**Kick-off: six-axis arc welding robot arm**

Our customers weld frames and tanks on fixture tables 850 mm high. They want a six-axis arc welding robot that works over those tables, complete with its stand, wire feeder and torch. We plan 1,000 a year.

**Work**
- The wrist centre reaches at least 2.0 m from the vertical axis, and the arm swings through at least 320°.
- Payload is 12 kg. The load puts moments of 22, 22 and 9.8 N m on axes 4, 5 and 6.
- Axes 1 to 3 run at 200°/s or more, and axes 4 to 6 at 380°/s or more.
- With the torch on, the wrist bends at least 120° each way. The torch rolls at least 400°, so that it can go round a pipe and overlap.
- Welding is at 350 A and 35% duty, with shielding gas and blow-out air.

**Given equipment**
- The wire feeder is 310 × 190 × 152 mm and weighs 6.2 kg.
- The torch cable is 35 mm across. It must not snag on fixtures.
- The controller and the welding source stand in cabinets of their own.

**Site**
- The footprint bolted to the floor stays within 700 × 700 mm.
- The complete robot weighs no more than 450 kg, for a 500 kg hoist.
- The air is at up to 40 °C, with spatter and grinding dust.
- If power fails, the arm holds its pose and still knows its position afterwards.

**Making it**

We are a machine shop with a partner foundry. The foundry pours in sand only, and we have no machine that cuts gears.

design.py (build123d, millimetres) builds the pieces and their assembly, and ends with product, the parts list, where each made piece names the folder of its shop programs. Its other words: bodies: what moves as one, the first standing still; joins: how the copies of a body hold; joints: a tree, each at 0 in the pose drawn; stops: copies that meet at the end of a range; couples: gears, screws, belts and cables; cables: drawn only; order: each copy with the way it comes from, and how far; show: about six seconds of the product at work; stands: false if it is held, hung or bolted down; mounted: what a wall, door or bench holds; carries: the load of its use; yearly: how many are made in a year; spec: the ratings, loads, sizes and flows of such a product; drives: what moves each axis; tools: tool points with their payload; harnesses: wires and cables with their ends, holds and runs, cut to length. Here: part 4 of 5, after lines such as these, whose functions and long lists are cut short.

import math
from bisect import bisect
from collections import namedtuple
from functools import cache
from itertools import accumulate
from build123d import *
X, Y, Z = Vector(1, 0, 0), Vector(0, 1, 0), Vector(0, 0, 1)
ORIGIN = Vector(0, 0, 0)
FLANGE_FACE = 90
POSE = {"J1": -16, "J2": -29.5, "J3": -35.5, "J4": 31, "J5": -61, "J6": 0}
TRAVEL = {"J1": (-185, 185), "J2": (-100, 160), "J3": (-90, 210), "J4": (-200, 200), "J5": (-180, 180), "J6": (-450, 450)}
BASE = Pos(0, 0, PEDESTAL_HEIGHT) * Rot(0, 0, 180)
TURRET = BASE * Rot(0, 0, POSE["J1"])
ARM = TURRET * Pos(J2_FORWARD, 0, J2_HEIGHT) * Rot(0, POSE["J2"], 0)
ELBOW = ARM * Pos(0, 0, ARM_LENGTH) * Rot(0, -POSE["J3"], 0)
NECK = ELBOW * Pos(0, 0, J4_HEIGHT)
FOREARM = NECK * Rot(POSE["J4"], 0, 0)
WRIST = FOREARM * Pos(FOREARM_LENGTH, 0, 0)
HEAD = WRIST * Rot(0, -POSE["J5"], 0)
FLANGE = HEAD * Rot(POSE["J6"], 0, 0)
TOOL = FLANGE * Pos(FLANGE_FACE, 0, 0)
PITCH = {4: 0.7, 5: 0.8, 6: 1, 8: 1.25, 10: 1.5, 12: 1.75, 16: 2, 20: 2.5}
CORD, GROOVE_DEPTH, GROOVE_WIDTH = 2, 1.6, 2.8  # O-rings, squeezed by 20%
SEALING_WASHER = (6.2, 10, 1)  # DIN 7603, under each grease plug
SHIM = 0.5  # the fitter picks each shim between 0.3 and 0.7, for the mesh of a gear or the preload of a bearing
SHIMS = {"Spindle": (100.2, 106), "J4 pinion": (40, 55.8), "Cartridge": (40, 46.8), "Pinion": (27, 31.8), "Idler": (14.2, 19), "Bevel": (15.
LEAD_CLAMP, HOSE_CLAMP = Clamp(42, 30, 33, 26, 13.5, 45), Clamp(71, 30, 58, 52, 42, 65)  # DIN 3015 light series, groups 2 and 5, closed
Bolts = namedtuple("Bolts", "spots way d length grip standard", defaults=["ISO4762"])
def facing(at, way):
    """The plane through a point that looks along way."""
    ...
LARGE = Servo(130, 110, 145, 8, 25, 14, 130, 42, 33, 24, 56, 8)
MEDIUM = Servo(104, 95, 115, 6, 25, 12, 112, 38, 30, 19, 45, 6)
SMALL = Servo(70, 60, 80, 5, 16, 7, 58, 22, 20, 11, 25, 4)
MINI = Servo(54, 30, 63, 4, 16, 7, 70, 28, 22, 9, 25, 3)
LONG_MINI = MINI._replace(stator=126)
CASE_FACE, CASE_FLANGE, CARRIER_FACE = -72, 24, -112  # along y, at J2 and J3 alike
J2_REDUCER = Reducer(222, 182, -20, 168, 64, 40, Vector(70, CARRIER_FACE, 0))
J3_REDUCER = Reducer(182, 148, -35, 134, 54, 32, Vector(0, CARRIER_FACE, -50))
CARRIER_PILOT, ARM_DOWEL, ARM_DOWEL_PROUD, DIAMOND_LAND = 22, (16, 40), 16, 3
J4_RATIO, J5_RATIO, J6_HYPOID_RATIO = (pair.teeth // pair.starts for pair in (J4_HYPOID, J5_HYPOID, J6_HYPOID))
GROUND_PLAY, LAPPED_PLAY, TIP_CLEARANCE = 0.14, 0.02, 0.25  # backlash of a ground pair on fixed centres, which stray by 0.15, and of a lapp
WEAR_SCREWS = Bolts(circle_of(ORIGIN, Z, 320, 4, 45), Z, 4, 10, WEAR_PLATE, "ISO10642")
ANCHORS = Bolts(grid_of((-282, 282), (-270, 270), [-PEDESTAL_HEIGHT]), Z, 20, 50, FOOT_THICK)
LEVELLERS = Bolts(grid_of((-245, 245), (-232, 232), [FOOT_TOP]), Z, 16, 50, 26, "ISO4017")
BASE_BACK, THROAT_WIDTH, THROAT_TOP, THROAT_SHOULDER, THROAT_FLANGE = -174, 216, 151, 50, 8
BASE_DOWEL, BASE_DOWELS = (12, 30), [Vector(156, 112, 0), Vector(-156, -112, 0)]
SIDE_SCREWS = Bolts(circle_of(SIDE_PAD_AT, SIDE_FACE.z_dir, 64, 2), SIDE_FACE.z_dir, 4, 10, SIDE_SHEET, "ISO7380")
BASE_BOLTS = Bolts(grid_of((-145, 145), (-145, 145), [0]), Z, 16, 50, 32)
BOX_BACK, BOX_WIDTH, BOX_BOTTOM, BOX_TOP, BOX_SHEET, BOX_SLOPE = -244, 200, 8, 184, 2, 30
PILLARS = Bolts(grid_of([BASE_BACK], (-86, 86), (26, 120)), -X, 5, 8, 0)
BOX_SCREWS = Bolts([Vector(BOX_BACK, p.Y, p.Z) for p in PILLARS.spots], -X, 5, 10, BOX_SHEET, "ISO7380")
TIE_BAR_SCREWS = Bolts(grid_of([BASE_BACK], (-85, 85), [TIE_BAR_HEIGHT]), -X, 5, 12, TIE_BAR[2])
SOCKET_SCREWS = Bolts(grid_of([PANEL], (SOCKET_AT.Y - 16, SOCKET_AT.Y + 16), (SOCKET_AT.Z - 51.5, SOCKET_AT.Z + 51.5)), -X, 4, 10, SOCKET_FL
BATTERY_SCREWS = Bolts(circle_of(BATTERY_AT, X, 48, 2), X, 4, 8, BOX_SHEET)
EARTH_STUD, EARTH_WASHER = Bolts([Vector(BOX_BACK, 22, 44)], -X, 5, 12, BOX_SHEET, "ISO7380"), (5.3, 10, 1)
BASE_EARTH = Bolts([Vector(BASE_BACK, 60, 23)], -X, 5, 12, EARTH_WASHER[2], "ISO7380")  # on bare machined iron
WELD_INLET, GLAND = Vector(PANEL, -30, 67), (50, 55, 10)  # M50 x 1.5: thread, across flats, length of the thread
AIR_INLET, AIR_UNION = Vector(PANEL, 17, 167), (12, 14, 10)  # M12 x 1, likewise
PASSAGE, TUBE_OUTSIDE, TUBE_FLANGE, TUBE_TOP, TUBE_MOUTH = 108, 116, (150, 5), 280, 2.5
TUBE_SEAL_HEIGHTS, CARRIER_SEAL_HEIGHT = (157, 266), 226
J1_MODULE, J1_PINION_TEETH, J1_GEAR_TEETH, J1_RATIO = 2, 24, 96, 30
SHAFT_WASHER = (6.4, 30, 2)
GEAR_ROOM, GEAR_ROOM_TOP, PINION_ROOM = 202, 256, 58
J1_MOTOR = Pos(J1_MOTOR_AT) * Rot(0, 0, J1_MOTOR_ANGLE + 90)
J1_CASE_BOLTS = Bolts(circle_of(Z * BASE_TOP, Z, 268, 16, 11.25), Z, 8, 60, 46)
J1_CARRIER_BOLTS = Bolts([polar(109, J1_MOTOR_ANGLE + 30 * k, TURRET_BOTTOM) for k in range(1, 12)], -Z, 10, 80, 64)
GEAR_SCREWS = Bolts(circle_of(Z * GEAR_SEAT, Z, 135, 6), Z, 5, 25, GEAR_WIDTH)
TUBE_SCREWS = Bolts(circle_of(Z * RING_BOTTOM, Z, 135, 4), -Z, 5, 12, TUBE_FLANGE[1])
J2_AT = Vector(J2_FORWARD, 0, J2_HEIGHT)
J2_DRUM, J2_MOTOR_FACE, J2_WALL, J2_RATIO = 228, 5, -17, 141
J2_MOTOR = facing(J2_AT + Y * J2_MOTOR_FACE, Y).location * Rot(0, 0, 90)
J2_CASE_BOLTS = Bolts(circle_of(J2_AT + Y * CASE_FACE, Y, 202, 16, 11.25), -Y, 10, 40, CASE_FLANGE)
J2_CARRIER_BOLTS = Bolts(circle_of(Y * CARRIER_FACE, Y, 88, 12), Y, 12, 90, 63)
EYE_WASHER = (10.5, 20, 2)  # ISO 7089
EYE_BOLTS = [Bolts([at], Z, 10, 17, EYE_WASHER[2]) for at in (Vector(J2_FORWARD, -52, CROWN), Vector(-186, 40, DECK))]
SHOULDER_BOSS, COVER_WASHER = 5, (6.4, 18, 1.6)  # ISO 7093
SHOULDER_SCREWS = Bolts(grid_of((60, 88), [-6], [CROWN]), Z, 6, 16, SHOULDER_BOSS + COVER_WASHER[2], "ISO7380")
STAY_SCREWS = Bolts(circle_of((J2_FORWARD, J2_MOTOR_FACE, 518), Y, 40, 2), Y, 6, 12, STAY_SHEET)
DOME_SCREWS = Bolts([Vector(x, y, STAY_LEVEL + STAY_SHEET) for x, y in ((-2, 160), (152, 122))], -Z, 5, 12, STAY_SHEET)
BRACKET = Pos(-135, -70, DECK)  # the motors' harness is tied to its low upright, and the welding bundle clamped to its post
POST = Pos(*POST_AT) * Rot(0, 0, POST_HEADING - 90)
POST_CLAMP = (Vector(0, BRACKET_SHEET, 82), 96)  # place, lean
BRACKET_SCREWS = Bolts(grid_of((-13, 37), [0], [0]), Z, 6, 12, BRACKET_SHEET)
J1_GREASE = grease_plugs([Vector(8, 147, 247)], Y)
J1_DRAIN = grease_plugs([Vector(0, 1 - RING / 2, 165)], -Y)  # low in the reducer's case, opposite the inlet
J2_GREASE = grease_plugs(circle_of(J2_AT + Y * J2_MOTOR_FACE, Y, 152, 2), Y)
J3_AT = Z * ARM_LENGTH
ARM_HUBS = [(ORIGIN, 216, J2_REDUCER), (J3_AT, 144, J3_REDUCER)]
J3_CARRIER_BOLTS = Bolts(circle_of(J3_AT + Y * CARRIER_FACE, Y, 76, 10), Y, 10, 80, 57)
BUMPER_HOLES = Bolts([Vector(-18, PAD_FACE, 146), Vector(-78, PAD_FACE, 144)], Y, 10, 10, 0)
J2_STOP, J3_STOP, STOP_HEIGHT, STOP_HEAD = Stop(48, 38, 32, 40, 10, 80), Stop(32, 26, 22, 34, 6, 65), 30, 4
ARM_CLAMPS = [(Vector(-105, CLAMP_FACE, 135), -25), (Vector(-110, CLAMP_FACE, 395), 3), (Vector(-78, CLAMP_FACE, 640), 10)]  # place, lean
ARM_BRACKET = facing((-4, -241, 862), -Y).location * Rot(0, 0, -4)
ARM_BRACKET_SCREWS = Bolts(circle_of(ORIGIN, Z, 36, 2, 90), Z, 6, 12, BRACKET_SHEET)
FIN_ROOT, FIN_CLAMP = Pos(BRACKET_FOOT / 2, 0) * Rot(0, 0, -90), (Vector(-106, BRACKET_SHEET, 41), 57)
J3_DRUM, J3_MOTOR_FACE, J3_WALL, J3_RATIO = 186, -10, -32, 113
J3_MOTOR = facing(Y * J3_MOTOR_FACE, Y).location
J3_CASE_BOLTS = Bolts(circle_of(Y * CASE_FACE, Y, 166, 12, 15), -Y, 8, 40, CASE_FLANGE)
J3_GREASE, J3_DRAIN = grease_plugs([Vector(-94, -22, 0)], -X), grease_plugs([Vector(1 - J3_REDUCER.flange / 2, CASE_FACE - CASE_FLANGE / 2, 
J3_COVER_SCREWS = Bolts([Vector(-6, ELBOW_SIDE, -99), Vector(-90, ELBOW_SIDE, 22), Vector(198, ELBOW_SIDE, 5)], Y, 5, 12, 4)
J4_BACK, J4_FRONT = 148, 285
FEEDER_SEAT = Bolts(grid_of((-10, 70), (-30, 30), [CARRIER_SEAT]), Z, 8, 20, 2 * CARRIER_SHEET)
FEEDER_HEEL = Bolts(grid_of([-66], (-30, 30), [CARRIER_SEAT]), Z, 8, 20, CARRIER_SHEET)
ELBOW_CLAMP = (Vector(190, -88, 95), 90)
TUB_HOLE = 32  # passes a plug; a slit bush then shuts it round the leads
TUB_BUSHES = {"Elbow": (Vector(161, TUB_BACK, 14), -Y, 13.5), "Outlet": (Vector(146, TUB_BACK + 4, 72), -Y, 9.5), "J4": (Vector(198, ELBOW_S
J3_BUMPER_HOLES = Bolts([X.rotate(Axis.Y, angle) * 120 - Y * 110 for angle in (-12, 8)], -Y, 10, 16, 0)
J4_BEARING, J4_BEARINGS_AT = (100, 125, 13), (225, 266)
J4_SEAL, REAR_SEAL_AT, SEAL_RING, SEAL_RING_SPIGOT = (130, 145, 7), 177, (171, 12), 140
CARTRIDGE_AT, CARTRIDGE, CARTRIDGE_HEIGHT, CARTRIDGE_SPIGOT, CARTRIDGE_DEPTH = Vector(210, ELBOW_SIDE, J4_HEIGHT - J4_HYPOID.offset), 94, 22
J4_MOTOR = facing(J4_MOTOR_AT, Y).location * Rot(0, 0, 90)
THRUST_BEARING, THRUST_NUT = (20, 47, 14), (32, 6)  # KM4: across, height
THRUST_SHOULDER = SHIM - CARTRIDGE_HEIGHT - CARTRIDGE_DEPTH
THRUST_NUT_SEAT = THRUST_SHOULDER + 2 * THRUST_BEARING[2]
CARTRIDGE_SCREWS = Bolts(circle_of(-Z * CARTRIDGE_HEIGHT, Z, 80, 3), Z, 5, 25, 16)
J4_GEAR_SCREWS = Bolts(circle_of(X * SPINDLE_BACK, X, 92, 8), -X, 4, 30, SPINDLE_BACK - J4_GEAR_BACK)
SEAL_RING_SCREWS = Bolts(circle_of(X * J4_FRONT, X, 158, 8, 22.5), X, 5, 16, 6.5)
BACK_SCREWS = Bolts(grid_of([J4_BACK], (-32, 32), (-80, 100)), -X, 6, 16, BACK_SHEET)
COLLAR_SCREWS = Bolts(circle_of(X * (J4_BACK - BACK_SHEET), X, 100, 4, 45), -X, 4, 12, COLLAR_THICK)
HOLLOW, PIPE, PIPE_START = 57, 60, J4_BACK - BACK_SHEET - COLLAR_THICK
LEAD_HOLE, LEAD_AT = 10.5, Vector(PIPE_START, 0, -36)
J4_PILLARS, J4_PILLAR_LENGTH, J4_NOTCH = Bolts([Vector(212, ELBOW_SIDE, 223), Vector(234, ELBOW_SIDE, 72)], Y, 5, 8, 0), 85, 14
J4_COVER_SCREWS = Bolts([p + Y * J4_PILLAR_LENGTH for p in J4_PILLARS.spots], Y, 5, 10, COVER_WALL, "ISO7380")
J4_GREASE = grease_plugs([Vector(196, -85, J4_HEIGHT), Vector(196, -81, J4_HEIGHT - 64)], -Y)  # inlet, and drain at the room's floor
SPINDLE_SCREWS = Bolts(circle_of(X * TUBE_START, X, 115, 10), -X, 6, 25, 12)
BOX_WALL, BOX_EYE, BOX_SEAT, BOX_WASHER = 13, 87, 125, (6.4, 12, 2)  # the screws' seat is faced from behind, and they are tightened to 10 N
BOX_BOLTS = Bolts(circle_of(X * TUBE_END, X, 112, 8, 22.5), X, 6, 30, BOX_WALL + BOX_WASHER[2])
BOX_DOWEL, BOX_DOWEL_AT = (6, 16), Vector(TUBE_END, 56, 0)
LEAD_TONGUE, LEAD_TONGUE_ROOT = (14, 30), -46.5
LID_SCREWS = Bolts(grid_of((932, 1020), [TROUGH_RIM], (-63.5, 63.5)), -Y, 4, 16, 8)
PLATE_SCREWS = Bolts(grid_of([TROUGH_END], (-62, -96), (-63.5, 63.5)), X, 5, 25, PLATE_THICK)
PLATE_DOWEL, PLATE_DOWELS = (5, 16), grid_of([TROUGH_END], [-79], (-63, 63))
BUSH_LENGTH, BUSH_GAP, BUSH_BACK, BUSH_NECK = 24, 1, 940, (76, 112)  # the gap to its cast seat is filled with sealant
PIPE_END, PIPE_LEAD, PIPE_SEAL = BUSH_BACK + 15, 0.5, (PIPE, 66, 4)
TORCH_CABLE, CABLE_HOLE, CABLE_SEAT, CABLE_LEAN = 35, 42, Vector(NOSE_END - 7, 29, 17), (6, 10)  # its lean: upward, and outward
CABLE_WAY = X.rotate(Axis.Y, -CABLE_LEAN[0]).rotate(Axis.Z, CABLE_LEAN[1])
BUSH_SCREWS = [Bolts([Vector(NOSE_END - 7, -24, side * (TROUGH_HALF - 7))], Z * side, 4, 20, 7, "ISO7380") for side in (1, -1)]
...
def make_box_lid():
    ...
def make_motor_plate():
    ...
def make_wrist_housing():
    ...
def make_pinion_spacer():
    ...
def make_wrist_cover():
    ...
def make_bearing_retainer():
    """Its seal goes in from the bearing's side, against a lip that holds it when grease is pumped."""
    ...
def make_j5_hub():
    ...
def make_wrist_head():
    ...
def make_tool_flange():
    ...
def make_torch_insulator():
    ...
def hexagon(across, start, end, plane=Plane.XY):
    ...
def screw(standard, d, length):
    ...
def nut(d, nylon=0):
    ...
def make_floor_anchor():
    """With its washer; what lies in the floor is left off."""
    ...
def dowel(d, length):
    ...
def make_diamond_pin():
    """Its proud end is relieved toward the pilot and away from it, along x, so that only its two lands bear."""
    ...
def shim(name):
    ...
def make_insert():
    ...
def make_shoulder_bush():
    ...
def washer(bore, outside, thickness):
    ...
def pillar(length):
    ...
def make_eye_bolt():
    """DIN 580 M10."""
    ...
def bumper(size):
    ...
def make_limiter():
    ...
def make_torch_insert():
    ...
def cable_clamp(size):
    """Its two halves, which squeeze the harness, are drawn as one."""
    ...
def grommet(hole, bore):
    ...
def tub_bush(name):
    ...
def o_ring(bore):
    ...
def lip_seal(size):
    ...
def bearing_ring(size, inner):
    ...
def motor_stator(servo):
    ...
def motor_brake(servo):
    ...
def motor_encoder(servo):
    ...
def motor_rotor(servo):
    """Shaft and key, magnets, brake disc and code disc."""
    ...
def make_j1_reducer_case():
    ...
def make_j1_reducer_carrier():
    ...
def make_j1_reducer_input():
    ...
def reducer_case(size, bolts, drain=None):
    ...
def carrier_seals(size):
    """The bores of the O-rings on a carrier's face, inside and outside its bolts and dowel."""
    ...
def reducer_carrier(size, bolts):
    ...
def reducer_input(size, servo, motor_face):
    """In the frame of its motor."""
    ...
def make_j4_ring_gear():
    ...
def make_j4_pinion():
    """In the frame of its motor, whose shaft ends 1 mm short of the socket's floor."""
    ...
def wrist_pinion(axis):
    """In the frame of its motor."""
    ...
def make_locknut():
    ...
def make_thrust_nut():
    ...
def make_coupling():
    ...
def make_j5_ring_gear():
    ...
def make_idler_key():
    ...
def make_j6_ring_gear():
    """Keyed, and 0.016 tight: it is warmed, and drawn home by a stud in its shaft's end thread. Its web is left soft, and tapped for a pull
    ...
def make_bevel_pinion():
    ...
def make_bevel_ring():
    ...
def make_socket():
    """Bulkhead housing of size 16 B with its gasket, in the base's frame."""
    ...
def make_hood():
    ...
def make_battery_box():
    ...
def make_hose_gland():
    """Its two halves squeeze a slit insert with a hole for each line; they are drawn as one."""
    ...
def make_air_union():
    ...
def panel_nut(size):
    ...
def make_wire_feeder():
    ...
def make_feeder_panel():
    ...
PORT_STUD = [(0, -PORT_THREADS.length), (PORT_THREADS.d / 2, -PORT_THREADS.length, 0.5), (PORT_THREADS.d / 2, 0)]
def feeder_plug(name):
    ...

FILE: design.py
def make_spring_guard():
    """The wire conduit's quick coupling and its spring guard; the coils are rings."""
    coils = [(r, 150 + 11 * k + along) for k in range(12) for r, along in ((6, 0), (10, 1.5), (10, 4), (6, 5.5))]
    with BuildPart() as guard:
        add(spun([*PORT_STUD, (11, 0), (11, 32, 2), (0, 32)], -X, WIRE_INLET))
        add(spun([(0, 20), (7, 20), (7, 84), (11, 88), (11, 145), (6, 148), *coils, (6, GUARD_LENGTH), (0, GUARD_LENGTH)], -X).moved(GUARD))
    return guard.part

def make_torch_swivel():
    """Its contact bands and seals, which pass current, gas, air and the sensor's signal to the turning torch, are left off."""
    r, mouth, socket, back = SWIVEL / 2, SWIVEL_MOUTH / 2, TORCH_SPIGOT[0] / 2 + 0.25, HEAD_BACK - SWIVEL_SCREWS.grip
    bottom = FLANGE_FACE + TORCH_SPIGOT[1] - 1
    with BuildPart() as swivel:
        add(spun([(0, back), (SWIVEL_FLANGE / 2, back), (SWIVEL_FLANGE / 2, HEAD_BACK - 1), (r, HEAD_BACK - 1), (r, SWIVEL_END, 1), (0, SWIVEL_END)], X))
        for p in SWIVEL_SCREWS.spots:
            with BuildSketch(Plane.YZ.offset(back)):
                SlotCenterPoint((p.Y / 2, p.Z / 2), (p.Y, p.Z), SWIVEL_EAR + 2)
            extrude(amount=SWIVEL_SCREWS.grip - 1)
            add(rod(p, -X, SWIVEL_EAR, 2))
        cut(spun([(0, back), (mouth + 3, back), (mouth + 1, back + 2), (mouth, back + 6), (mouth, SWIVEL_FLOOR), (0, SWIVEL_FLOOR)], X), rod(X * bottom, X, 2 * socket, SWIVEL_END - bottom))
        cleared(SWIVEL_SCREWS)
    return swivel.part


def make_torch_sensor():
    with BuildPart() as sensor:
        add(spun([(0, TORCH_SPIGOT[1]), (TORCH_SPIGOT[0] / 2, TORCH_SPIGOT[1], 2), (TORCH_SPIGOT[0] / 2, INSULATOR_THICK - 8), (HOLLOW / 2 - 0.05, INSULATOR_THICK - 8, 1), (HOLLOW / 2 - 0.05, INSULATOR_THICK),
                  (SENSOR / 2, INSULATOR_THICK, 1), (SENSOR / 2, SENSOR_END), (0, SENSOR_END)], X))
        cleared(MOUNT_SCREWS, sunk=SENSOR_END - INSULATOR_THICK - MOUNT_SCREWS.grip)
        cut(*(block((INSULATOR_THICK + 4, SENSOR_END - 4), (SENSOR / 2 - 1, SENSOR), (-1.5, 1.5)).rotate(Axis.X, angle) for angle in BAND_SLITS))
    return sensor.part


def make_torch_mount():
    with BuildPart() as mount:
        add(spun([(0, SENSOR_END), *MOUNT, (0, MOUNT[-1][1])], X))
        seat = facing(X * NECK_SCREW[0], Y.rotate(Axis.X, NECK_SCREW[1]))  # the screw that clamps the neck
        cut(seat * sleeve(0, 12, 25, 32))
        cut(hexagon(5, 21, 26, seat))
    return mount.part


NECK_WAY = Vector(math.cos(math.radians(NECK_ANGLE)), 0, -math.sin(math.radians(NECK_ANGLE)))
NECK_KNEE = X * NECK_BEND + Vector(-NECK_WAY.Z, 0, NECK_WAY.X - 1) * NECK_RADIUS


def make_torch_neck():
    start, r = MOUNT[-1][1], NECK_TUBE / 2
    with BuildPart() as neck:
        add(spun([(0, start), (NECK_NUT / 2, start), (NECK_NUT / 2, start + 30, 2), (r + 2, start + 32), (r + 2, start + 55), (r, start + 58), (r, NECK_BEND), (0, NECK_BEND)], X))
        with BuildSketch(Plane.YZ.offset(NECK_BEND)):
            Circle(r)
        revolve(axis=Axis((NECK_BEND, 0, -NECK_RADIUS), Y), revolution_arc=NECK_ANGLE)
        add(rod(NECK_KNEE, NECK_WAY, NECK_TUBE, NECK_TAIL))
    return neck.part


def make_gas_nozzle():
    """With the contact tip inside it; the ways of wire and gas through the torch are left off."""
    r, length = NOZZLE[0] / 2, NOZZLE[1]
    with BuildPart() as nozzle:
        add(spun([(0, 0), (r, 0, 1), (r, length - 22), (r - 3, length), (r - 4.5, length), (r - 2, length - 22), (4, length - 22), (2.5, length - 1), (0, length - 1)]).moved(Plane(NECK_KNEE + NECK_WAY * NECK_TAIL, z_dir=NECK_WAY).location))
    return nozzle.part


# ================================================================ places and fastenings
J1_ROTOR = TURRET * J1_MOTOR * Rot(0, 0, 180 / J1_PINION_TEETH)
J1_SHAFT_END = J1_ROTOR * Pos(0, 0, -LARGE.shaft_length)
MOTORS = {  # size, place, body
    "J1": (LARGE, TURRET * J1_MOTOR, "turret"), "J2": (LARGE, TURRET * J2_MOTOR, "turret"), "J3": (MEDIUM, ELBOW * J3_MOTOR, "elbow"),
    "J4": (SMALL, ELBOW * J4_MOTOR, "elbow"), "J5": (LONG_MINI, WRIST * WRIST_MOTORS["J5"], "forearm"), "J6": (MINI, WRIST * WRIST_MOTORS["J6"], "forearm")}
LARGE_MOTORS, MINI_MOTORS = ([place for size, place, _ in MOTORS.values() if size.side == servo.side] for servo in (LARGE, MINI))
EARTH_SEAT = BASE * facing(EARTH_STUD.spots[0], X).location
BASE_EARTH_SEAT = BASE * facing(BASE_EARTH.spots[0], BASE_EARTH.way).location
IN_GROOVE = Pos(0, 0, GROOVE_DEPTH / 2)
PINION_STEP = SPACER_LENGTH + PINION_BEARING[2]
PINION_SEATS = [motor * Pos(0, 0, MOTOR_FACE - PINION_SHOULDER + k * PINION_STEP) for motor in MINI_MOTORS for k in (0, 1)]
J4_SEATS = [NECK * facing(X * x, X).location for x in J4_BEARINGS_AT]
RETAINERS = [WRIST * J5_RETAINER, HEAD * J6_RETAINER]
IDLER_SEATS = [HEAD * facing(Y * y, Y).location for y in (HEAD_SIDE + 3 - IDLER_BEARING[2], HUB_END)]
THRUST_SEATS = [ELBOW * J4_MOTOR * Pos(0, 0, THRUST_SHOULDER + k * THRUST_BEARING[2]) for k in range(3)]  # two bearings, and the nut
J2_STOP_SEAT, J3_STOP_SEAT = (frame * facing(holes.spots[0], holes.way).location for frame, holes in ((ARM, BUMPER_HOLES), (ELBOW, J3_BUMPER_HOLES)))
GLAND_SEAT, UNION_SEAT = (BASE * facing(at, -X).location for at in (WELD_INLET, AIR_INLET))
J2_FACE, J3_FACE = (ARM * facing(at + Y * CARRIER_FACE, Y).location * IN_GROOVE for at, _, _ in ARM_HUBS)
CARRIER_SEALS = {f"{axis} {ring}": bore for axis, size in (("J2", J2_REDUCER), ("J3", J3_REDUCER)) for ring, bore in zip(("pilot", "rim"), carrier_seals(size))}
GREASE = {"J1": (J1_GREASE, TURRET, "turret"), "J1 drain": (J1_DRAIN, BASE, "base"), "J2": (J2_GREASE, TURRET, "turret"), "J3": (J3_GREASE, ELBOW, "elbow"), "J4": (J4_GREASE, ELBOW, "elbow"),
          "J5": (J5_GREASE, WRIST, "forearm"), "J6": (J6_GREASE, HEAD, "wrist head"),
          "J3 drain": (J3_DRAIN, ELBOW, "elbow"), "J5 drain": (J5_DRAIN, WRIST, "forearm"), "J6 drain": (J6_DRAIN, HEAD, "wrist head")}
CLAMPS = [ARM * clamp_place(*clamp) for clamp in ARM_CLAMPS] + [ELBOW * clamp_place(*ELBOW_CLAMP)]
HOSE_SEATS = [(TURRET * BRACKET * POST, POST_CLAMP, "turret"), (ELBOW * HOSE_BEND, TAB_CLAMP, "elbow"), (ARM * ARM_BRACKET * FIN_ROOT, FIN_CLAMP, "lower arm")]
HOSE_CLAMPS = [frame * clamp_place(*seat) for frame, seat, _ in HOSE_SEATS]

FASTENINGS = {  # screws, their frame, their body
    "levellers": (LEVELLERS, BASE, "base"), "base": (BASE_BOLTS, BASE, "base"), "side cover": (SIDE_SCREWS, BASE, "base"), "wear plate": (WEAR_SCREWS, BASE, "base"),
    "connector box": (BOX_SCREWS, BASE, "base"), "tie bar": (TIE_BAR_SCREWS, BASE, "base"), "socket": (SOCKET_SCREWS, BASE, "base"), "battery": (BATTERY_SCREWS, BASE, "base"),
    "J1 case": (J1_CASE_BOLTS, BASE, "base"), "J1 carrier": (J1_CARRIER_BOLTS, TURRET, "turret"), "centre gear": (GEAR_SCREWS, TURRET, "J1 input"),
    "J1 pinion": (Bolts([ORIGIN], -Z, 6, 16, SHAFT_WASHER[2], "ISO7380"), J1_SHAFT_END, "J1 rotor"), "cable tube": (TUBE_SCREWS, TURRET, "turret"),
    "bracket": (BRACKET_SCREWS, TURRET * BRACKET, "turret"), "J2 stop": (stop_screw(J2_STOP), J2_STOP_SEAT, "lower arm"), "J3 stop": (stop_screw(J3_STOP), J3_STOP_SEAT, "elbow"),
    **{f"{body} hose": (clamp_bolts(*seat, HOSE_CLAMP), frame, body) for frame, seat, body in HOSE_SEATS}, "arm bracket": (ARM_BRACKET_SCREWS, ARM * ARM_BRACKET, "lower arm"),
    "shoulder cover": (SHOULDER_SCREWS, TURRET, "turret"), "stay": (STAY_SCREWS, TURRET, "turret"), "dome": (DOME_SCREWS, TURRET, "turret"),
    **{f"flap {k}": (bolts, TURRET, "turret") for k, bolts in enumerate(flap_screws(), 1)},
    "J2 case": (J2_CASE_BOLTS, TURRET, "turret"), "J2 carrier": (J2_CARRIER_BOLTS, ARM, "lower arm"), "J3 carrier": (J3_CARRIER_BOLTS, ARM, "lower arm"),
    **{f"clamp {k}": (clamp_bolts(*clamp), ARM, "lower arm") for k, clamp in enumerate(ARM_CLAMPS, 1)}, "clamp 4": (clamp_bolts(*ELBOW_CLAMP), ELBOW, "elbow"),
    "J3 case": (J3_CASE_BOLTS, ELBOW, "elbow"), "J3 cover": (J3_COVER_SCREWS, ELBOW, "elbow"), "J4 cover": (J4_COVER_SCREWS, ELBOW, "elbow"), "cartridge": (CARTRIDGE_SCREWS, ELBOW * J4_MOTOR, "elbow"),
    "seal ring": (SEAL_RING_SCREWS, NECK, "elbow"), "back plate": (BACK_SCREWS, NECK, "elbow"), "collar": (COLLAR_SCREWS, NECK, "elbow"),
    "carrier": (FEEDER_SEAT, ELBOW, "elbow"), "heel": (FEEDER_HEEL, ELBOW, "elbow"), "slotted bracket": (SLOTTED_BOLTS, ELBOW, "elbow"), "feeder left": (FEEDER_BOLTS[0], ELBOW, "elbow"), "feeder right": (FEEDER_BOLTS[1], ELBOW, "elbow"),
    "J4 gear": (J4_GEAR_SCREWS, FOREARM, "forearm"), "spindle": (SPINDLE_SCREWS, FOREARM, "forearm"), "motor box": (BOX_BOLTS, FOREARM, "forearm"),
    **{f"bush {k}": (bolts, FOREARM, "forearm") for k, bolts in enumerate(BUSH_SCREWS, 1)},
    "lid": (LID_SCREWS, FOREARM, "forearm"), "motor plate": (PLATE_SCREWS, FOREARM, "forearm"), "wrist": (WRIST_SCREWS, WRIST, "forearm"),
    "wrist cover": (WRIST_COVER_SCREWS, WRIST, "forearm"), "J5 retainer": (RETAINER_SCREWS, RETAINERS[0], "forearm"), "J6 retainer": (RETAINER_SCREWS, RETAINERS[1], "wrist head"),
    "hub": (HUB_SCREWS, HEAD, "wrist head"), "J5 gear": (J5_RING_SCREWS, HEAD, "wrist head"), "bevel ring": (BEVEL_SCREWS, FLANGE, "flange"),
    "insulator": (TOOL_SCREWS, TOOL, "flange"), "torch": (MOUNT_SCREWS, TOOL, "flange"), "swivel": (SWIVEL_SCREWS, HEAD, "wrist head"), "idler": (IDLER_SCREW, HEAD, "J6 idler"),
    **{f"{axis} grease": plugs for axis, plugs in GREASE.items()},
    **{f"{axis} motor": (motor_bolts(size, Location()), place, body) for axis, (size, place, body) in MOTORS.items()}}
SCREW_KINDS = {"ISO4762": "Cap screw", "ISO7380": "Button screw", "ISO4017": "Hex bolt", "ISO10642": "Countersunk screw"}


def screw_name(bolts):
    return f"{SCREW_KINDS[bolts.standard]} M{bolts.d}x{bolts.length}"


def seats(bolts, frame):
    return [frame * facing(p + bolts.way * bolts.grip, bolts.way).location for p in bolts.spots]


def mouths(bolts, frame):
    return seats(bolts._replace(grip=0), frame)


def screws(name):
    return [place * screw(bolts.standard, bolts.d, bolts.length) for bolts, frame, _ in FASTENINGS.values() if screw_name(bolts) == name for place in seats(bolts, frame)]


def each(places, piece):
    return [place * piece for place in places]


if __name__ == "__main__":
    assembly = Compound(children=[
        BASE * make_pedestal_foot(),  # Pedestal foot-1
        *each([BASE * Rot(0, 0, 90 * k) for k in range(4)], make_pedestal_side()),  # Pedestal side
        *each(seats(ANCHORS, BASE), make_floor_anchor()),  # Floor anchor
        BASE * make_pedestal_top(),  # Pedestal top-1
        BASE * make_wear_plate(),  # Wear plate-1
        BASE * make_base(),  # Base-1
        *each([BASE * Pos(p - Z * (BASE_DOWEL[1] / 2)) for p in BASE_DOWELS], dowel(*BASE_DOWEL)),  # Base dowel
        BASE * make_side_cover(),  # Side cover-1
        BASE * make_box_gasket(),  # Box gasket-1
        BASE * make_connector_box(),  # Connector box-1
        BASE * make_tie_bar(),  # Tie bar-1
        *each(seats(PILLARS, BASE), pillar(BASE_BACK - BOX_BACK)),  # Box pillar
        *each(seats(EARTH_STUD, BASE) + seats(BASE_EARTH, BASE), screw(EARTH_STUD.standard, EARTH_STUD.d, EARTH_STUD.length)),  # Earth stud
        *each([EARTH_SEAT, BASE_EARTH_SEAT], washer(*EARTH_WASHER)),  # Earth lock washer
        EARTH_SEAT * Pos(0, 0, EARTH_WASHER[2]) * nut(EARTH_STUD.d),  # Earth nut-1
        BASE * make_socket(),  # Socket-1
        BASE * make_hood(),  # Hood-1
        BASE * make_battery_box(),  # Battery box-1
        GLAND_SEAT * make_hose_gland(),  # Hose gland-1
        GLAND_SEAT * panel_nut(GLAND),  # Gland nut-1
        UNION_SEAT * make_air_union(),  # Air union-1
        UNION_SEAT * panel_nut(AIR_UNION),  # Union nut-1
        BASE * make_j1_reducer_case(),  # J1 reducer case-1
        TURRET * make_j1_reducer_carrier(),  # J1 reducer carrier-1
        TURRET * make_j1_reducer_input(),  # J1 reducer input-1
        TURRET * make_centre_gear(),  # Centre gear-1
        J1_SHAFT_END * make_j1_pinion(),  # J1 pinion-1
        J1_SHAFT_END * Rot(180, 0, 0) * washer(*SHAFT_WASHER),  # Shaft washer-1
        TURRET * make_cable_tube(),  # Cable tube-1
        *each([TURRET * Pos(0, 0, z) for z in TUBE_SEAL_HEIGHTS], o_ring(TUBE_OUTSIDE - 3.5)),  # Tube seal
        TURRET * Pos(0, 0, CARRIER_SEAL_HEIGHT) * o_ring(GEAR_ROOM - 3.5),  # J1 carrier seal-1
        TURRET * make_turret(),  # Turret-1
        TURRET * BRACKET * make_cable_bracket(),  # Cable bracket-1
        TURRET * make_shoulder_cover(),  # Shoulder cover-1
        TURRET * make_cover_stay(),  # Cover stay-1
        *each(mouths(DOME_SCREWS, TURRET), make_insert()),  # Insert
        *each([place for plugs, frame, _ in GREASE.values() for place in mouths(plugs, frame)], washer(*SEALING_WASHER)),  # Sealing washer
        *each([place for bolts in EYE_BOLTS for place in mouths(bolts, TURRET)], washer(*EYE_WASHER)),  # Eye washer
        *each([TURRET * Pos(p + Z * SHOULDER_BOSS) for p in SHOULDER_SCREWS.spots], washer(*COVER_WASHER)),  # Cover washer
        *each([place * Rot(0, 0, 20) for bolts in EYE_BOLTS for place in seats(bolts, TURRET)], make_eye_bolt()),  # Eye bolt
        *each(LARGE_MOTORS, motor_stator(LARGE)),  # Main stator
        *each([J1_ROTOR, LARGE_MOTORS[1]], motor_rotor(LARGE)),  # Main rotor
        *each(LARGE_MOTORS, motor_brake(LARGE)),  # Main brake
        *each(LARGE_MOTORS, motor_encoder(LARGE)),  # Main encoder
        *each([place * IN_GROOVE for place in LARGE_MOTORS], o_ring(LARGE.pilot + 2)),  # Main motor seal
        TURRET * Pos(J2_AT) * reducer_case(J2_REDUCER, moved(J2_CASE_BOLTS, Pos(-J2_AT))),  # J2 reducer case-1
        ARM * reducer_carrier(J2_REDUCER, J2_CARRIER_BOLTS),  # J2 reducer carrier-1
        TURRET * J2_MOTOR * reducer_input(J2_REDUCER, LARGE, J2_MOTOR_FACE),  # J2 reducer input-1
        TURRET * facing(J2_AT + Y * CASE_FACE, -Y).location * IN_GROOVE * o_ring(J2_REDUCER.spigot + 2),  # J2 case seal-1
        ARM * make_lower_arm(),  # Lower arm-1
        *each([ARM * Plane(at + size.dowel + Y * ARM_DOWEL_PROUD, x_dir=size.dowel - Y * CARRIER_FACE, z_dir=-Y).location for at, _, size in ARM_HUBS], make_diamond_pin()),  # Arm dowel
        J2_FACE * o_ring(CARRIER_SEALS["J2 pilot"]),  # J2 pilot seal-1
        J2_FACE * o_ring(CARRIER_SEALS["J2 rim"]),  # J2 rim seal-1
        J3_FACE * o_ring(CARRIER_SEALS["J3 pilot"]),  # J3 pilot seal-1
        J3_FACE * o_ring(CARRIER_SEALS["J3 rim"]),  # J3 rim seal-1
        J2_STOP_SEAT * make_j2_stop_pin(),  # J2 stop pin-1
        J2_STOP_SEAT * bumper(J2_STOP),  # Bumper-1
        J3_STOP_SEAT * make_j3_stop_pin(),  # J3 stop pin-1
        J3_STOP_SEAT * bumper(J3_STOP),  # J3 bumper-1
        *each(CLAMPS, cable_clamp(LEAD_CLAMP)),  # Cable clamp
        ARM * ARM_BRACKET * make_arm_bracket(),  # Arm bracket-1
        *each(HOSE_CLAMPS, cable_clamp(HOSE_CLAMP)),  # Hose clamp
        ELBOW * reducer_case(J3_REDUCER, J3_CASE_BOLTS, J3_DRAIN),  # J3 reducer case-1
        ARM * Pos(J3_AT) * reducer_carrier(J3_REDUCER, moved(J3_CARRIER_BOLTS, Pos(-J3_AT))),  # J3 reducer carrier-1
        ELBOW * J3_MOTOR * reducer_input(J3_REDUCER, MEDIUM, J3_MOTOR_FACE),  # J3 reducer input-1
        ELBOW * facing(Y * CASE_FACE, -Y).location * IN_GROOVE * o_ring(J3_REDUCER.spigot + 2),  # J3 case seal-1
        ELBOW * make_elbow_housing(),  # Elbow housing-1
        ELBOW * J3_MOTOR * motor_stator(MEDIUM),  # J3 stator-1
        ELBOW * J3_MOTOR * motor_rotor(MEDIUM),  # J3 rotor-1
        ELBOW * J3_MOTOR * motor_brake(MEDIUM),  # J3 brake-1
        ELBOW * J3_MOTOR * motor_encoder(MEDIUM),  # J3 encoder-1
        ELBOW * J3_MOTOR * IN_GROOVE * o_ring(MEDIUM.pilot + 2),  # J3 motor seal-1
        ELBOW * make_j3_cover(),  # J3 cover-1
        ELBOW * J4_MOTOR * motor_stator(SMALL),  # J4 stator-1
        ELBOW * J4_MOTOR * motor_rotor(SMALL),  # J4 rotor-1
        ELBOW * J4_MOTOR * motor_brake(SMALL),  # J4 brake-1
        ELBOW * J4_MOTOR * motor_encoder(SMALL),  # J4 encoder-1
        ELBOW * J4_MOTOR * IN_GROOVE * o_ring(SMALL.pilot + 2),  # J4 motor seal-1
        ELBOW * J4_MOTOR * make_j4_pinion(),  # J4 pinion-1
        *each(THRUST_SEATS[:2], bearing_ring(THRUST_BEARING, False)),  # Thrust bearing outer
        *each(THRUST_SEATS[:2], bearing_ring(THRUST_BEARING, True)),  # Thrust bearing inner
        THRUST_SEATS[2] * make_thrust_nut(),  # Thrust nut-1
        THRUST_SEATS[0] * Pos(0, 0, -SHIM) * shim("J4 pinion"),  # J4 pinion shim-1
        THRUST_SEATS[2] * shim("Cartridge"),  # Cartridge shim-1
        ELBOW * J4_MOTOR * make_pinion_cartridge(),  # Pinion cartridge-1
        ELBOW * facing(CARTRIDGE_AT, -Y).location * IN_GROOVE * o_ring(CARTRIDGE_SPIGOT),  # Cartridge seal-1
        *each(seats(J4_PILLARS, ELBOW), pillar(J4_PILLAR_LENGTH)),  # Cover pillar
        ELBOW * make_j4_cover(),  # J4 cover-1
        *each(J4_SEATS, bearing_ring(J4_BEARING, False)),  # J4 bearing outer
        *each(J4_SEATS, bearing_ring(J4_BEARING, True)),  # J4 bearing inner
        NECK * make_seal_ring(),  # Seal ring-1
        *each([NECK * facing(X * x, way).location for x, way in ((J4_FRONT + SEAL_RING[1], -X), (REAR_SEAL_AT, X))], lip_seal(J4_SEAL)),  # J4 lip seal
        NECK * facing(X * J4_FRONT, -X).location * IN_GROOVE * o_ring(SEAL_RING_SPIGOT),  # J4 front seal-1
        J4_SEATS[0] * Pos(0, 0, -SHIM) * shim("Spindle"),  # Spindle shim-1
        FOREARM * make_mesh_shim(),  # Mesh shim-1
        NECK * make_back_plate(),  # Back plate-1
        NECK * make_pipe_collar(),  # Pipe collar-1
        NECK * make_guide_pipe(),  # Guide pipe-1

        NECK * make_lead_liner(),  # Lead liner-1
        NECK * make_lead_grip(),  # Lead grip-1
        NECK * facing(LEAD_AT, -X).location * grommet(LEAD_HOLE, LEAD_HOLE - 1.5),  # Grommet-1
        ELBOW * tub_bush("Elbow"),  # Elbow grommet-1
        ELBOW * tub_bush("Outlet"),  # Outlet grommet-1
        ELBOW * tub_bush("J4"),  # J4 grommet-1
        FOREARM * make_j4_spindle(),  # J4 spindle-1
        FOREARM * make_j4_ring_gear(),  # J4 ring gear-1
        FOREARM * make_forearm_tube(),  # Forearm tube-1
        FOREARM * make_motor_box(),  # Motor box-1
        FOREARM * facing(BOX_DOWEL_AT - X * (BOX_DOWEL[1] / 2), X).location * dowel(*BOX_DOWEL),  # Box dowel-1
        *each([FOREARM * facing(p + X * BOX_WALL, X).location for p in BOX_BOLTS.spots if p.Y > LEAD_TONGUE_ROOT], washer(*BOX_WASHER)),  # Box washer
        FOREARM * make_lead_sleeve(),  # Lead sleeve-1
        FOREARM * make_lead_bracket(),  # Lead bracket-1
        FOREARM * make_box_lid(),  # Box lid-1
        FOREARM * make_pipe_bush(),  # Pipe bush-1
        FOREARM * facing(X * BUSH_BACK, X).location * lip_seal(PIPE_SEAL),  # Pipe lip seal-1
        FOREARM * facing(CABLE_SEAT, CABLE_WAY).location * grommet(CABLE_HOLE, TORCH_CABLE - 1),  # Torch grommet-1
        *each([FOREARM * facing(p - X * (PLATE_DOWEL[1] / 2), X).location for p in PLATE_DOWELS], dowel(*PLATE_DOWEL)),  # Plate dowel
        WRIST * make_motor_plate(),  # Motor plate-1
        MINI_MOTORS[0] * motor_stator(LONG_MINI),  # J5 stator-1
        MINI_MOTORS[0] * motor_rotor(LONG_MINI),  # J5 rotor-1
        MINI_MOTORS[0] * motor_brake(LONG_MINI),  # J5 brake-1
        MINI_MOTORS[0] * motor_encoder(LONG_MINI),  # J5 encoder-1
        MINI_MOTORS[1] * motor_stator(MINI),  # J6 stator-1
        MINI_MOTORS[1] * motor_rotor(MINI),  # J6 rotor-1
        MINI_MOTORS[1] * motor_brake(MINI),  # J6 brake-1
        MINI_MOTORS[1] * motor_encoder(MINI),  # J6 encoder-1
        *each([place * IN_GROOVE for place in MINI_MOTORS], o_ring(MINI.pilot + 2)),  # Wrist motor seal
        *each(MINI_MOTORS, make_coupling()),  # Coupling
        MINI_MOTORS[0] * wrist_pinion("J5"),  # J5 pinion-1
        MINI_MOTORS[1] * wrist_pinion("J6"),  # J6 pinion-1
        *each(PINION_SEATS, bearing_ring(PINION_BEARING, False)),  # Pinion bearing outer
        *each(PINION_SEATS, bearing_ring(PINION_BEARING, True)),  # Pinion bearing inner
        *each([place * Pos(0, 0, PINION_BEARING[2]) for place in PINION_SEATS], make_pinion_spacer()),  # Pinion spacer
        *each([place * Pos(0, 0, LOCKNUT_SEAT) for place in MINI_MOTORS], make_locknut()),  # Locknut
        *each([place * Pos(0, 0, z) for k, z in ((1, PINION_STEP), (0, -SHIM)) for place in PINION_SEATS[k::2]], shim("Pinion")),  # Pinion shim
        *each([WRIST * facing(line + X * WRIST_FOOT, -X).location * IN_GROOVE for line in PINION_LINES.values()], o_ring(PINION_BEARING[1])),  # Spacer seal
        WRIST * make_wrist_housing(),  # Wrist housing-1
        WRIST * make_wrist_cover(),  # Wrist cover-1
        WRIST * facing(Y * WRIST_OUTER, Y).location * IN_GROOVE * o_ring(COVER_SPIGOT),  # Wrist cover seal-1
        *each([place * Pos(0, 0, -CROSS_ROLLER[2] - SHIM) for place in RETAINERS], shim("Outer ring")),  # Outer ring shim
        *each([place * Pos(0, 0, z) for place in RETAINERS for z in (0, -CROSS_ROLLER[2] - SHIM)], shim("Inner ring")),  # Inner ring shim
        *each([place * Pos(0, 0, -CROSS_ROLLER[2]) for place in RETAINERS], bearing_ring(CROSS_ROLLER, False)),  # Wrist bearing outer
        *each([place * Pos(0, 0, -CROSS_ROLLER[2]) for place in RETAINERS], bearing_ring(CROSS_ROLLER, True)),  # Wrist bearing inner
        *each(RETAINERS, make_bearing_retainer()),  # Bearing retainer
        *each([place * Pos(0, 0, RETAINER_THICK - RETAINER_LIP) * Rot(180, 0, 0) for place in RETAINERS], lip_seal(WRIST_SEAL)),  # Wrist lip seal
        HEAD * make_j5_hub(),  # J5 hub-1
        HEAD * make_j5_ring_gear(),  # J5 ring gear-1
        *each(IDLER_SEATS, bearing_ring(IDLER_BEARING, False)),  # Idler bearing outer
        *each(IDLER_SEATS, bearing_ring(IDLER_BEARING, True)),  # Idler bearing inner
        HEAD * make_j6_ring_gear(),  # J6 ring gear-1
        HEAD * make_bevel_pinion(),  # Bevel pinion-1
        IDLER_SEATS[0] * Pos(0, 0, IDLER_BEARING[2]) * shim("Bevel"),  # Bevel shim-1
        IDLER_SEATS[1] * Pos(0, 0, -SHIM) * shim("Idler"),  # Idler shim-1
        HEAD * IDLER_KEY_SEAT.location * make_idler_key(),  # Idler key-1
        HEAD * facing(Y * (IDLER_TIP - SHIM), -Y).location * washer(*IDLER_WASHER),  # Idler washer-1
        HEAD * make_wrist_head(),  # Wrist head-1
        HEAD * facing(X * (HEAD_FLOOR - SLEEVE_SEAL[2]), X).location * lip_seal(SLEEVE_SEAL),  # Sleeve lip seal-1
        FLANGE * make_bevel_ring(),  # Bevel ring-1
        FLANGE * make_tool_flange(),  # Tool flange-1
        TOOL * facing(DOWEL_AT - X * (TOOL_DOWEL[1] / 2), X).location * dowel(*TOOL_DOWEL),  # Dowel-1
        TOOL * make_torch_insulator(),  # Torch insulator-1
        *each(mouths(TOOL_SCREWS, TOOL), make_limiter()),  # Compression limiter
        *each(mouths(MOUNT_SCREWS, TOOL), make_torch_insert()),  # Torch insert
        HEAD * make_torch_swivel(),  # Torch swivel-1
        TOOL * make_torch_sensor(),  # Torch sensor-1
        TOOL * make_torch_mount(),  # Torch mount-1
        TOOL * make_torch_neck(),  # Torch neck-1
        TOOL * make_gas_nozzle(),  # Gas nozzle-1
        ELBOW * make_feeder_carrier(),  # Feeder carrier-1
        ELBOW * make_hose_bracket(),  # Hose bracket-1
        ELBOW * make_slotted_bracket(),  # Slotted bracket-1
        *each([ELBOW * facing(p, -Z).location for p in SLOTTED_BOLTS.spots], nut(SLOTTED_BOLTS.d, nylon=2.4)),  # Nut
        ELBOW * make_feeder_insulator(),  # Feeder insulator-1
        *each([place * Pos(0, 0, -SHOULDER_BUSH[2]) for place in seats(SLOTTED_BOLTS, ELBOW)], make_shoulder_bush()),  # Insulating bush
        ELBOW * make_wire_feeder(),  # Wire feeder-1
        ELBOW * make_feeder_panel(),  # Feeder panel-1
        ELBOW * feeder_plug("gas"),  # Gas coupling-1
        ELBOW * feeder_plug("control"),  # Control plug-1
        ELBOW * feeder_plug("sensor"),  # Sensor plug-1
        ELBOW * feeder_plug("air"),  # Air coupling-1
        ELBOW * make_spring_guard(),  # Conduit guard-1
        *screws("Hex bolt M10x20"),  # Hex bolt M10x20
        *screws("Hex bolt M16x50"),  # Hex bolt M16x50
        *screws("Cap screw M4x8"),  # Cap screw M4x8
        *screws("Cap screw M4x10"),  # Cap screw M4x10
        *screws("Cap screw M4x12"),  # Cap screw M4x12
        *screws("Cap screw M4x16"),  # Cap screw M4x16
        *screws("Cap screw M4x20"),  # Cap screw M4x20
        *screws("Cap screw M4x25"),  # Cap screw M4x25
        *screws("Cap screw M4x30"),  # Cap screw M4x30
        *screws("Cap screw M5x12"),  # Cap screw M5x12
        *screws("Cap screw M5x16"),  # Cap screw M5x16
        *screws("Cap screw M5x20"),  # Cap screw M5x20
        *screws("Cap screw M5x25"),  # Cap screw M5x25
        *screws("Cap screw M6x12"),  # Cap screw M6x12
        *screws("Cap screw M6x16"),  # Cap screw M6x16
        *screws("Cap screw M6x25"),  # Cap screw M6x25
        *screws("Cap screw M6x30"),  # Cap screw M6x30
        *screws("Cap screw M6x45"),  # Cap screw M6x45
        *screws("Cap screw M6x65"),  # Cap screw M6x65
        *screws("Cap screw M8x20"),  # Cap screw M8x20
        *screws("Cap screw M8x25"),  # Cap screw M8x25
        *screws("Cap screw M8x40"),  # Cap screw M8x40
        *screws("Cap screw M8x60"),  # Cap screw M8x60
        *screws("Cap screw M10x40"),  # Cap screw M10x40
        *screws("Cap screw M10x80"),  # Cap screw M10x80
        *screws("Cap screw M12x90"),  # Cap screw M12x90
        *screws("Cap screw M16x50"),  # Cap screw M16x50
        *screws("Button screw M4x10"),  # Button screw M4x10
        *screws("Button screw M4x20"),  # Button screw M4x20
        *screws("Button screw M5x10"),  # Button screw M5x10
        *screws("Button screw M5x12"),  # Button screw M5x12
        *screws("Button screw M6x10"),  # Button screw M6x10
        *screws("Button screw M6x16"),  # Button screw M6x16
        *screws("Countersunk screw M4x10"),  # Countersunk screw M4x10
    ])


# ================================================================ product
def point(frame, at=ORIGIN):
    return [round(v, 4) for v in (frame * Pos(Vector(at))).position]


def heading(frame, way):
    return [round(v, 8) for v in (frame * Pos(Vector(way).normalized())).position - frame.position]


def numbered_screws():
    """The copies of each fastening."""
    count, copies = {}, {}
    for key, (bolts, _, _) in FASTENINGS.items():
        name = screw_name(bolts)
        copies[key] = [f"{name}-{count.get(name, 0) + k + 1}" for k in range(len(bolts.spots))]
        count[name] = count.get(name, 0) + len(bolts.spots)
    return copies


def copies(text):
    """Copies from a list of names; a name without a number is the first copy."""
    return [name if name[0] == "@" or name.rpartition("-")[2].isdigit() else f"{name}-1" for name in text.split(", ")]


def several(name, count):
    return ", ".join(f"{name}-{k + 1}" for k in range(count))


def threads(bolts, male=False, depth=None):
    depth = depth or (bolts.length if male else thread_depth(bolts))
    return [{"male": male, "d": bolts.d, "pitch": PITCH[bolts.d], "from": list(p), "to": list(p - bolts.way * depth)} for p in bolts.spots for p in [Vector(p)]]


def stud(bolts):
    return threads(bolts._replace(spots=[ORIGIN], way=Z), male=True)


def bought(name, finish, grams, material="steel", **more):
    return {"bought": name, "finish": finish, "material": material, "grams": grams, **more}


def motor_pieces(label, name, grams, **rotor):
    name = f"AC servo motor 200 V, {name}, with 24 V brake and absolute encoder"
    parts = (("stator", BLACK, {}), ("rotor", "steel", rotor), ("brake", BLACK, {}), ("encoder", "#c8202a plastic", {}))
    return {f"{label} {part}": bought(name, finish, mass, **more) for (part, finish, more), mass in zip(parts, grams)}


def reducer_pieces(axis, name, grams, case=(), carrier=(), gear=()):
    parts = (("case", BLACK, list(case)), ("carrier", "blackened steel", list(carrier)), ("input", "steel", list(gear)))
    return {f"{axis} reducer {part}": bought(name, finish, mass, threads=holes) for (part, finish, holes), mass in zip(parts, grams)}


def pillar_piece(length):
    return bought(f"hexagon pillar M5 x {length}, male and female", "zinc steel", round(0.42 * length), threads=stud(PILLARS) + threads(Bolts([Z * length], Z, 5, 12, 0), depth=12))


def put(names, frame=BASE, way=None, travel=0, **more):
    return {"put": copies(names), **({"from": heading(frame, way), "travel": travel} if way is not None else {}), **more}


def fasten(*keys):
    return [{"put": SCREWS[key], "from": heading(FASTENINGS[key][1], FASTENINGS[key][0].way), "travel": FASTENINGS[key][0].length + 25} for key in keys]


def moves(frame, *legs):
    return [[v * far for v in heading(frame, way)] for way, far in legs]


def fasten_sideways(key, outward, clear=2):
    """Screws that are brought over their holes from the side."""
    bolts, frame, _ = FASTENINGS[key]
    return [{"put": [copy], "path": moves(frame, (bolts.way, bolts.length + clear), (outward(p), 150))} for copy, p in zip(SCREWS[key], bolts.spots)]


def washers(*axes):
    """The sealing washers of those axes' grease plugs."""
    owners = [axis for axis, (plugs, _, _) in GREASE.items() for _ in plugs.spots]
    return ", ".join(f"Sealing washer-{k}" for k, axis in enumerate(owners, 1) if axis in axes)


def plug(axis):
    plugs, frame, _ = GREASE[axis]
    return [put(washers(axis), frame, plugs.way, 20), *fasten(f"{axis} grease")]


def fine_thread(male, start, end, d=PINION_BEARING[0], pitch=1):
    return [{"male": male, "d": d, "pitch": pitch, "from": [0, 0, start], "to": [0, 0, end]}]


def group(name, *steps):
    return {"group": name, "steps": list(steps)}


def motor(label, k=1):
    return ", ".join(f"{label} {part}-{k}" for part in ("stator", "rotor", "brake", "encoder"))


def housing(label, k=1):
    return ", ".join(f"{label} {part}-{k}" for part in ("stator", "brake", "encoder"))


def bearing(label, k):
    return f"{label} bearing outer-{k}, {label} bearing inner-{k}"


def reducer(axis):
    return ", ".join(f"{axis} reducer {part}" for part in ("case", "carrier", "input"))


def hinge(name, on, moves, frame, axis):
    travel = {"range": [end - POSE[name] for end in TRAVEL[name]]} if name in TRAVEL else {}
    return {"name": name, "type": "hinge", "on": on, "moves": moves, "at": point(frame), "axis": heading(frame, axis), **travel}


def pinion_shaft(axis, k):
    place, a, b = MINI_MOTORS[k - 1], 2 * k - 1, 2 * k
    return group(f"{axis} shaft", put(f"{axis} pinion"), put(bearing("Pinion", a), place, Z, 110), put(f"Pinion spacer-{a}", place, Z, 110),
                 put(bearing("Pinion", b), place, Z, 60), put(f"Locknut-{k}", place, Z, 50), put(f"Coupling-{k}", place, Z, 40))


SCREWS = numbered_screws()
YELLOW, BLACK = "#f2c400 paint", "#1c1c1e paint"
# The A356 castings come from the foundry solution treated and aged to T6 (165 MPa yield, 180 MPa in shear); the threads that carry an axis are two diameters deep.
A356, BAR, S235, S355, ALLOY = "aluminium A356", "aluminium 6061-T6", "mild steel S235", "structural steel S355", "alloy steel 42CrMo4"
MADE = {
    "Pedestal foot": (S235, BLACK), "Pedestal side": (S235, BLACK), "Pedestal top": (S235, BLACK), "Base": ("cast iron", BLACK),
    "Connector box": ("steel DC01", BLACK), "Tie bar": (S235, "zinc steel"), "Cable tube": (BAR, "aluminium"),
    "Turret": ("cast iron", YELLOW), "Cable bracket": (S355, BLACK),
    "Shoulder cover": ("ABS V0", "#f2c400 plastic"), "Lower arm": (A356, YELLOW), "Elbow housing": (A356, YELLOW),
    "J3 cover": ("ABS V0", "#f2c400 plastic"), "J4 cover": ("ABS V0", "black plastic"), "J4 spindle": (ALLOY, "blackened steel"), "Seal ring": (BAR, BLACK),
    "Back plate": (S235, "zinc steel"), "Pipe collar": (BAR, "aluminium"), "Guide pipe": ("aluminium 6063-T6", "aluminium"), "Pipe bush": ("acetal (POM)", "black plastic"),
    "Forearm tube": (A356, YELLOW), "Motor box": (A356, YELLOW), "Box lid": (A356, YELLOW), "Motor plate": (BAR, YELLOW),
    "Wrist housing": (A356, BLACK), "Wrist cover": (BAR, BLACK), "Pinion spacer": (BAR, "aluminium"), "Bearing retainer": (BAR, BLACK),
    "J5 hub": (ALLOY, "blackened steel"), "Wrist head": (A356, BLACK), "Tool flange": (ALLOY, "blackened steel"), "Torch insulator": ("phenolic laminate", "black plastic"),
    "Feeder carrier": (S355, BLACK), "Hose bracket": (S355, BLACK), "Slotted bracket": (S235, BLACK),
    "Feeder insulator": ("phenolic laminate", "black plastic"), "Cover stay": (S355, BLACK), "Pinion cartridge": (BAR, "aluminium"),
    "Side cover": ("steel DC01", BLACK), "Box gasket": ("foam", "black rubber"), "Mesh shim": ("stainless steel 304", "stainless steel"), "Lead liner": ("aluminium 6063-T6", "aluminium"),
    "Lead grip": ("rubber NBR", "black rubber"), "Lead sleeve": ("PP", "grey plastic"), "Lead bracket": (S355, "zinc steel"), "Wear plate": ("acetal (POM)", "black plastic"),
    "J2 stop pin": (ALLOY, "blackened steel"), "J3 stop pin": (ALLOY, "blackened steel"), "Arm bracket": (S355, BLACK)}
FEEDER = "robot wire feeder, four rolls, 42 V"
TORCH = "through-arm MIG torch 350 A, 45 degree neck, with collision sensor and cable swivel"
CONNECTOR = "heavy-duty connector size 16 B, modular insert 400 V (6 x 40 A, 12 x 10 A, 36 x 4 A), with screen clamps and hood"
J1_SET = f"spur gear set for the hollow reducer, module {J1_MODULE}, {J1_PINION_TEETH} and {J1_GEAR_TEETH} teeth, case-hardened and ground to ISO 1328 grade 5, matched for {GROUND_PLAY} backlash"
J4_SET, J5_SET, J6_SET = (f"high-ratio hypoid gear set {ratio}:1, case-hardened and lapped" for ratio in (J4_RATIO, J5_RATIO, J6_HYPOID_RATIO))
BEVEL_SET = "straight bevel gear, module 2, hardened and lapped with its mate"
PINION_THREAD = fine_thread(True, LOCKNUT_SEAT - 2, LOCKNUT_SEAT + LOCKNUT_HEIGHT + 1)
BOUGHT = {
    **motor_pieces("Main", "130 frame 2.7 kW, 12 N m at 21 A, 5700 rpm at most", (7600, 3300, 2400, 400), threads=threads(Bolts([-Z * LARGE.shaft_length], -Z, 6, 16, 0))),
    **motor_pieces("J3", "104 frame 1.6 kW, 5.8 N m at 9 A, 5100 rpm at most", (4000, 1700, 1300, 300)),
    **motor_pieces("J4", "70 frame 400 W, 1.3 N m at 2.2 A, 5500 rpm at most", (950, 380, 350, 100)),
    **motor_pieces("J5", "54 frame 450 W, 1.4 N m at 2.2 A, 5100 rpm at most", (1300, 540, 280, 70)),
    **motor_pieces("J6", "54 frame 200 W, 0.64 N m at 1.2 A, 6000 rpm at most", (680, 280, 260, 70)),
    **reducer_pieces("J1", f"hollow cycloidal reducer {J1_RATIO}:1, 1470 N m, with main bearings and seal", (9000, 16500, 2400), threads(J1_DRAIN), threads(TUBE_SCREWS), threads(GEAR_SCREWS)),
    **reducer_pieces("J2", f"cycloidal reducer {J2_RATIO}:1, 1600 N m, with main bearings and seal", (4800, 14400, 500)),
    **reducer_pieces("J3", f"cycloidal reducer {J3_RATIO}:1, 780 N m, with main bearings and seal", (2900, 7200, 300), threads(J3_DRAIN)),
    "Centre gear": bought(J1_SET, "steel", 2080), "J1 pinion": bought(J1_SET, "steel", 300),
    "J4 ring gear": bought(J4_SET, "steel", 1650), "J4 pinion": bought(J4_SET, "steel", 130, threads=fine_thread(True, THRUST_NUT_SEAT - 2, THRUST_NUT_SEAT + THRUST_NUT[1] + 0.5, THRUST_BEARING[0])),
    "J5 ring gear": bought(J5_SET, "steel", 320), "J5 pinion": bought(J5_SET, "steel", 115, threads=PINION_THREAD),
    "J6 ring gear": bought(J6_SET, "steel", 280, threads=threads(PULLER_HOLES, depth=PULLER_HOLES.length)), "J6 pinion": bought(J6_SET, "steel", 115, threads=PINION_THREAD),
    "Bevel pinion": bought(f"{BEVEL_SET}, {BEVEL_PINION_TEETH} teeth, on its shaft", "steel", 240, threads=threads(IDLER_SCREW)), "Bevel ring": bought(f"{BEVEL_SET}, {BEVEL_RING_TEETH} teeth", "steel", 880, threads=threads(BEVEL_SCREWS)),
    **{f"J4 bearing {ring}": bought("angular contact ball bearing 71820, 100 x 125 x 13", "steel", grams) for ring, grams in (("outer", 200), ("inner", 110))},
    **{f"Wrist bearing {ring}": bought("crossed roller bearing RA8008, 80 x 96 x 8", "steel", grams) for ring, grams in (("outer", 75), ("inner", 35))},
    **{f"{label} bearing {ring}": bought("{}, {} x {} x {}".format(name, *size), "steel", mass) for label, name, size, grams in (
        ("Pinion", "angular contact ball bearing 7201 B, 40 degrees", PINION_BEARING, (25, 11)), ("Idler", "double row angular contact ball bearing 3902", IDLER_BEARING, (15, 7)),
        ("Thrust", "angular contact ball bearing 7204 B, 40 degrees, matched for light preload", THRUST_BEARING, (76, 34))) for ring, mass in zip(("outer", "inner"), grams)},
    **{f"{label} shim": bought(f"shim ring {bore:g} x {outside:g} x {SHIM}", "steel", round(0.0062 * (outside ** 2 - bore ** 2) * SHIM, 1)) for label, (bore, outside) in SHIMS.items()},
    **{f"{label} seal": {"bought": f"ORING {bore:g}x{CORD}"} for label, bore in (
        ("Tube", TUBE_OUTSIDE - 3.5), ("Main motor", LARGE.pilot + 2), ("J3 motor", MEDIUM.pilot + 2), ("J4 motor", SMALL.pilot + 2), ("Wrist motor", MINI.pilot + 2),
        ("J2 case", J2_REDUCER.spigot + 2), ("J3 case", J3_REDUCER.spigot + 2), ("J1 carrier", GEAR_ROOM - 3.5), ("J4 front", SEAL_RING_SPIGOT),
        ("Spacer", PINION_BEARING[1]), ("Cartridge", CARTRIDGE_SPIGOT), ("Wrist cover", COVER_SPIGOT), *CARRIER_SEALS.items())},
    **{f"{label} lip seal": bought("rotary shaft seal {} x {} x {}".format(*size), "black rubber", grams, "rubber NBR") for label, size, grams in (("J4", J4_SEAL, 35), ("Wrist", WRIST_SEAL, 12), ("Sleeve", SLEEVE_SEAL, 4), ("Pipe", PIPE_SEAL, 4))},
    "Coupling": bought("keyed sleeve coupling 9 x 18 x 41", "steel", 58), "Thrust nut": bought("shaft nut KM4, M20 x 1, with a locking patch", "steel", 19, threads=fine_thread(False, 0, THRUST_NUT[1], THRUST_BEARING[0])),
    "Shaft washer": bought("shaft end washer 6.4 x 30 x 2", "zinc steel", 10), "Cover washer": bought("large washer 6.4 x 18 x 1.6", "zinc steel", 3), "Box washer": bought("hardened washer 6.4 x 12 x 2", "zinc steel", 1.3),
    "Compression limiter": bought("headed compression limiter for M4, 7 x 12", "zinc steel", 3),
    "Torch insert": bought("solid threaded insert M4 in M8 x 12", "zinc steel", 3.5, threads=stud(INSERT_HOLES) + threads(Bolts([ORIGIN], Z, MOUNT_SCREWS.d, 0, 0), depth=TORCH_INSERT[1])),
    "Base dowel": {"bought": "ISO2338 12x30"}, "Plate dowel": {"bought": "ISO2338 5x16"}, "Idler key": bought("parallel key DIN 6885 A, 5 x 5 x 16", "steel", 3),
    "Dowel": {"bought": "ISO2338 4x12"}, "Arm dowel": bought("diamond locating pin 16 m6 x 40, hardened and ground", "steel", 56), "Box dowel": {"bought": "ISO2338 6x16"}, "Nut": {"bought": "ISO7040 M8"}, "Insert": {"bought": "INSERT M5x10"}, "Eye washer": {"bought": "ISO7089 M10"},
    "Locknut": bought("self-locking shaft nut M12 x 1", "steel", 8, threads=fine_thread(False, 0, LOCKNUT_HEIGHT)), "Idler washer": bought("shaft end washer 5.3 x 19 x 1.5", "zinc steel", 3),
    "Sealing washer": bought("sealing washer DIN 7603, 6 x 10 x 1", "copper", 0.4, "copper"), "Insulating bush": bought("insulating shoulder bush for M8", "black plastic", 0.8, "phenolic laminate"),
    "Box pillar": pillar_piece(BASE_BACK - BOX_BACK), "Cover pillar": pillar_piece(J4_PILLAR_LENGTH),
    "Earth stud": {"bought": "ISO7380 M5x12"}, "Earth lock washer": bought("serrated lock washer 5.3 x 10", "zinc steel", 0.4), "Earth nut": {"bought": "ISO4032 M5"},
    "Floor anchor": bought("floor anchor bolt M20 with washer", "zinc steel", 160),
    "Eye bolt": bought("lifting eye bolt DIN 580 M10", "zinc steel", 100, threads=stud(EYE_BOLTS[0])),
    **{name: bought(f"polyurethane buffer sleeve {size.core} x {size.outside} x {STOP_HEIGHT - STOP_HEAD}, 95 Shore A", "black rubber", grams, "TPU") for name, size, grams in (("Bumper", J2_STOP, 21), ("J3 bumper", J3_STOP, 9))},
    "Cable clamp": bought(f"split cable clamp DIN 3015 group 2, {LEAD_CLAMP.bore} mm", "black plastic", 35, "PP"),
    "Hose clamp": bought(f"split hose clamp DIN 3015 group 5, {HOSE_CLAMP.bore} mm, with rounded mouths", "black plastic", 60, "PP"),
    "Grommet": bought(f"slit cable bush {LEAD_HOLE} mm", "black rubber", 2, "rubber NBR"), "Torch grommet": bought(f"slit cable bush {TORCH_CABLE - 1} x {CABLE_HOLE}", "black rubber", 10, "rubber NBR"),
    **{f"{name} grommet": bought(f"slit cable bush {bore} x {TUB_HOLE}", "black rubber", 9, "rubber NBR") for name, (_, _, bore) in TUB_BUSHES.items()},
    "Hose gland": bought("split cable gland M50 x 1.5 for ready-made leads, with a strain-relieving four-hole insert", "black plastic", 80, "PA6", threads=fine_thread(True, 0, -GLAND[2], GLAND[0], 1.5)),
    "Air union": bought("bulkhead air coupling M12 x 1 for 8 mm hose", "brass", 45, "brass", threads=fine_thread(True, 0, -AIR_UNION[2], AIR_UNION[0])),
    **{f"{name} nut": bought(f"panel nut M{size[0]} x {pitch}", "brass", grams, "brass", threads=fine_thread(False, -BOX_SHEET, -BOX_SHEET - 5, size[0], pitch))
       for name, size, pitch, grams in (("Gland", GLAND, 1.5, 35), ("Union", AIR_UNION, 1, 5))},
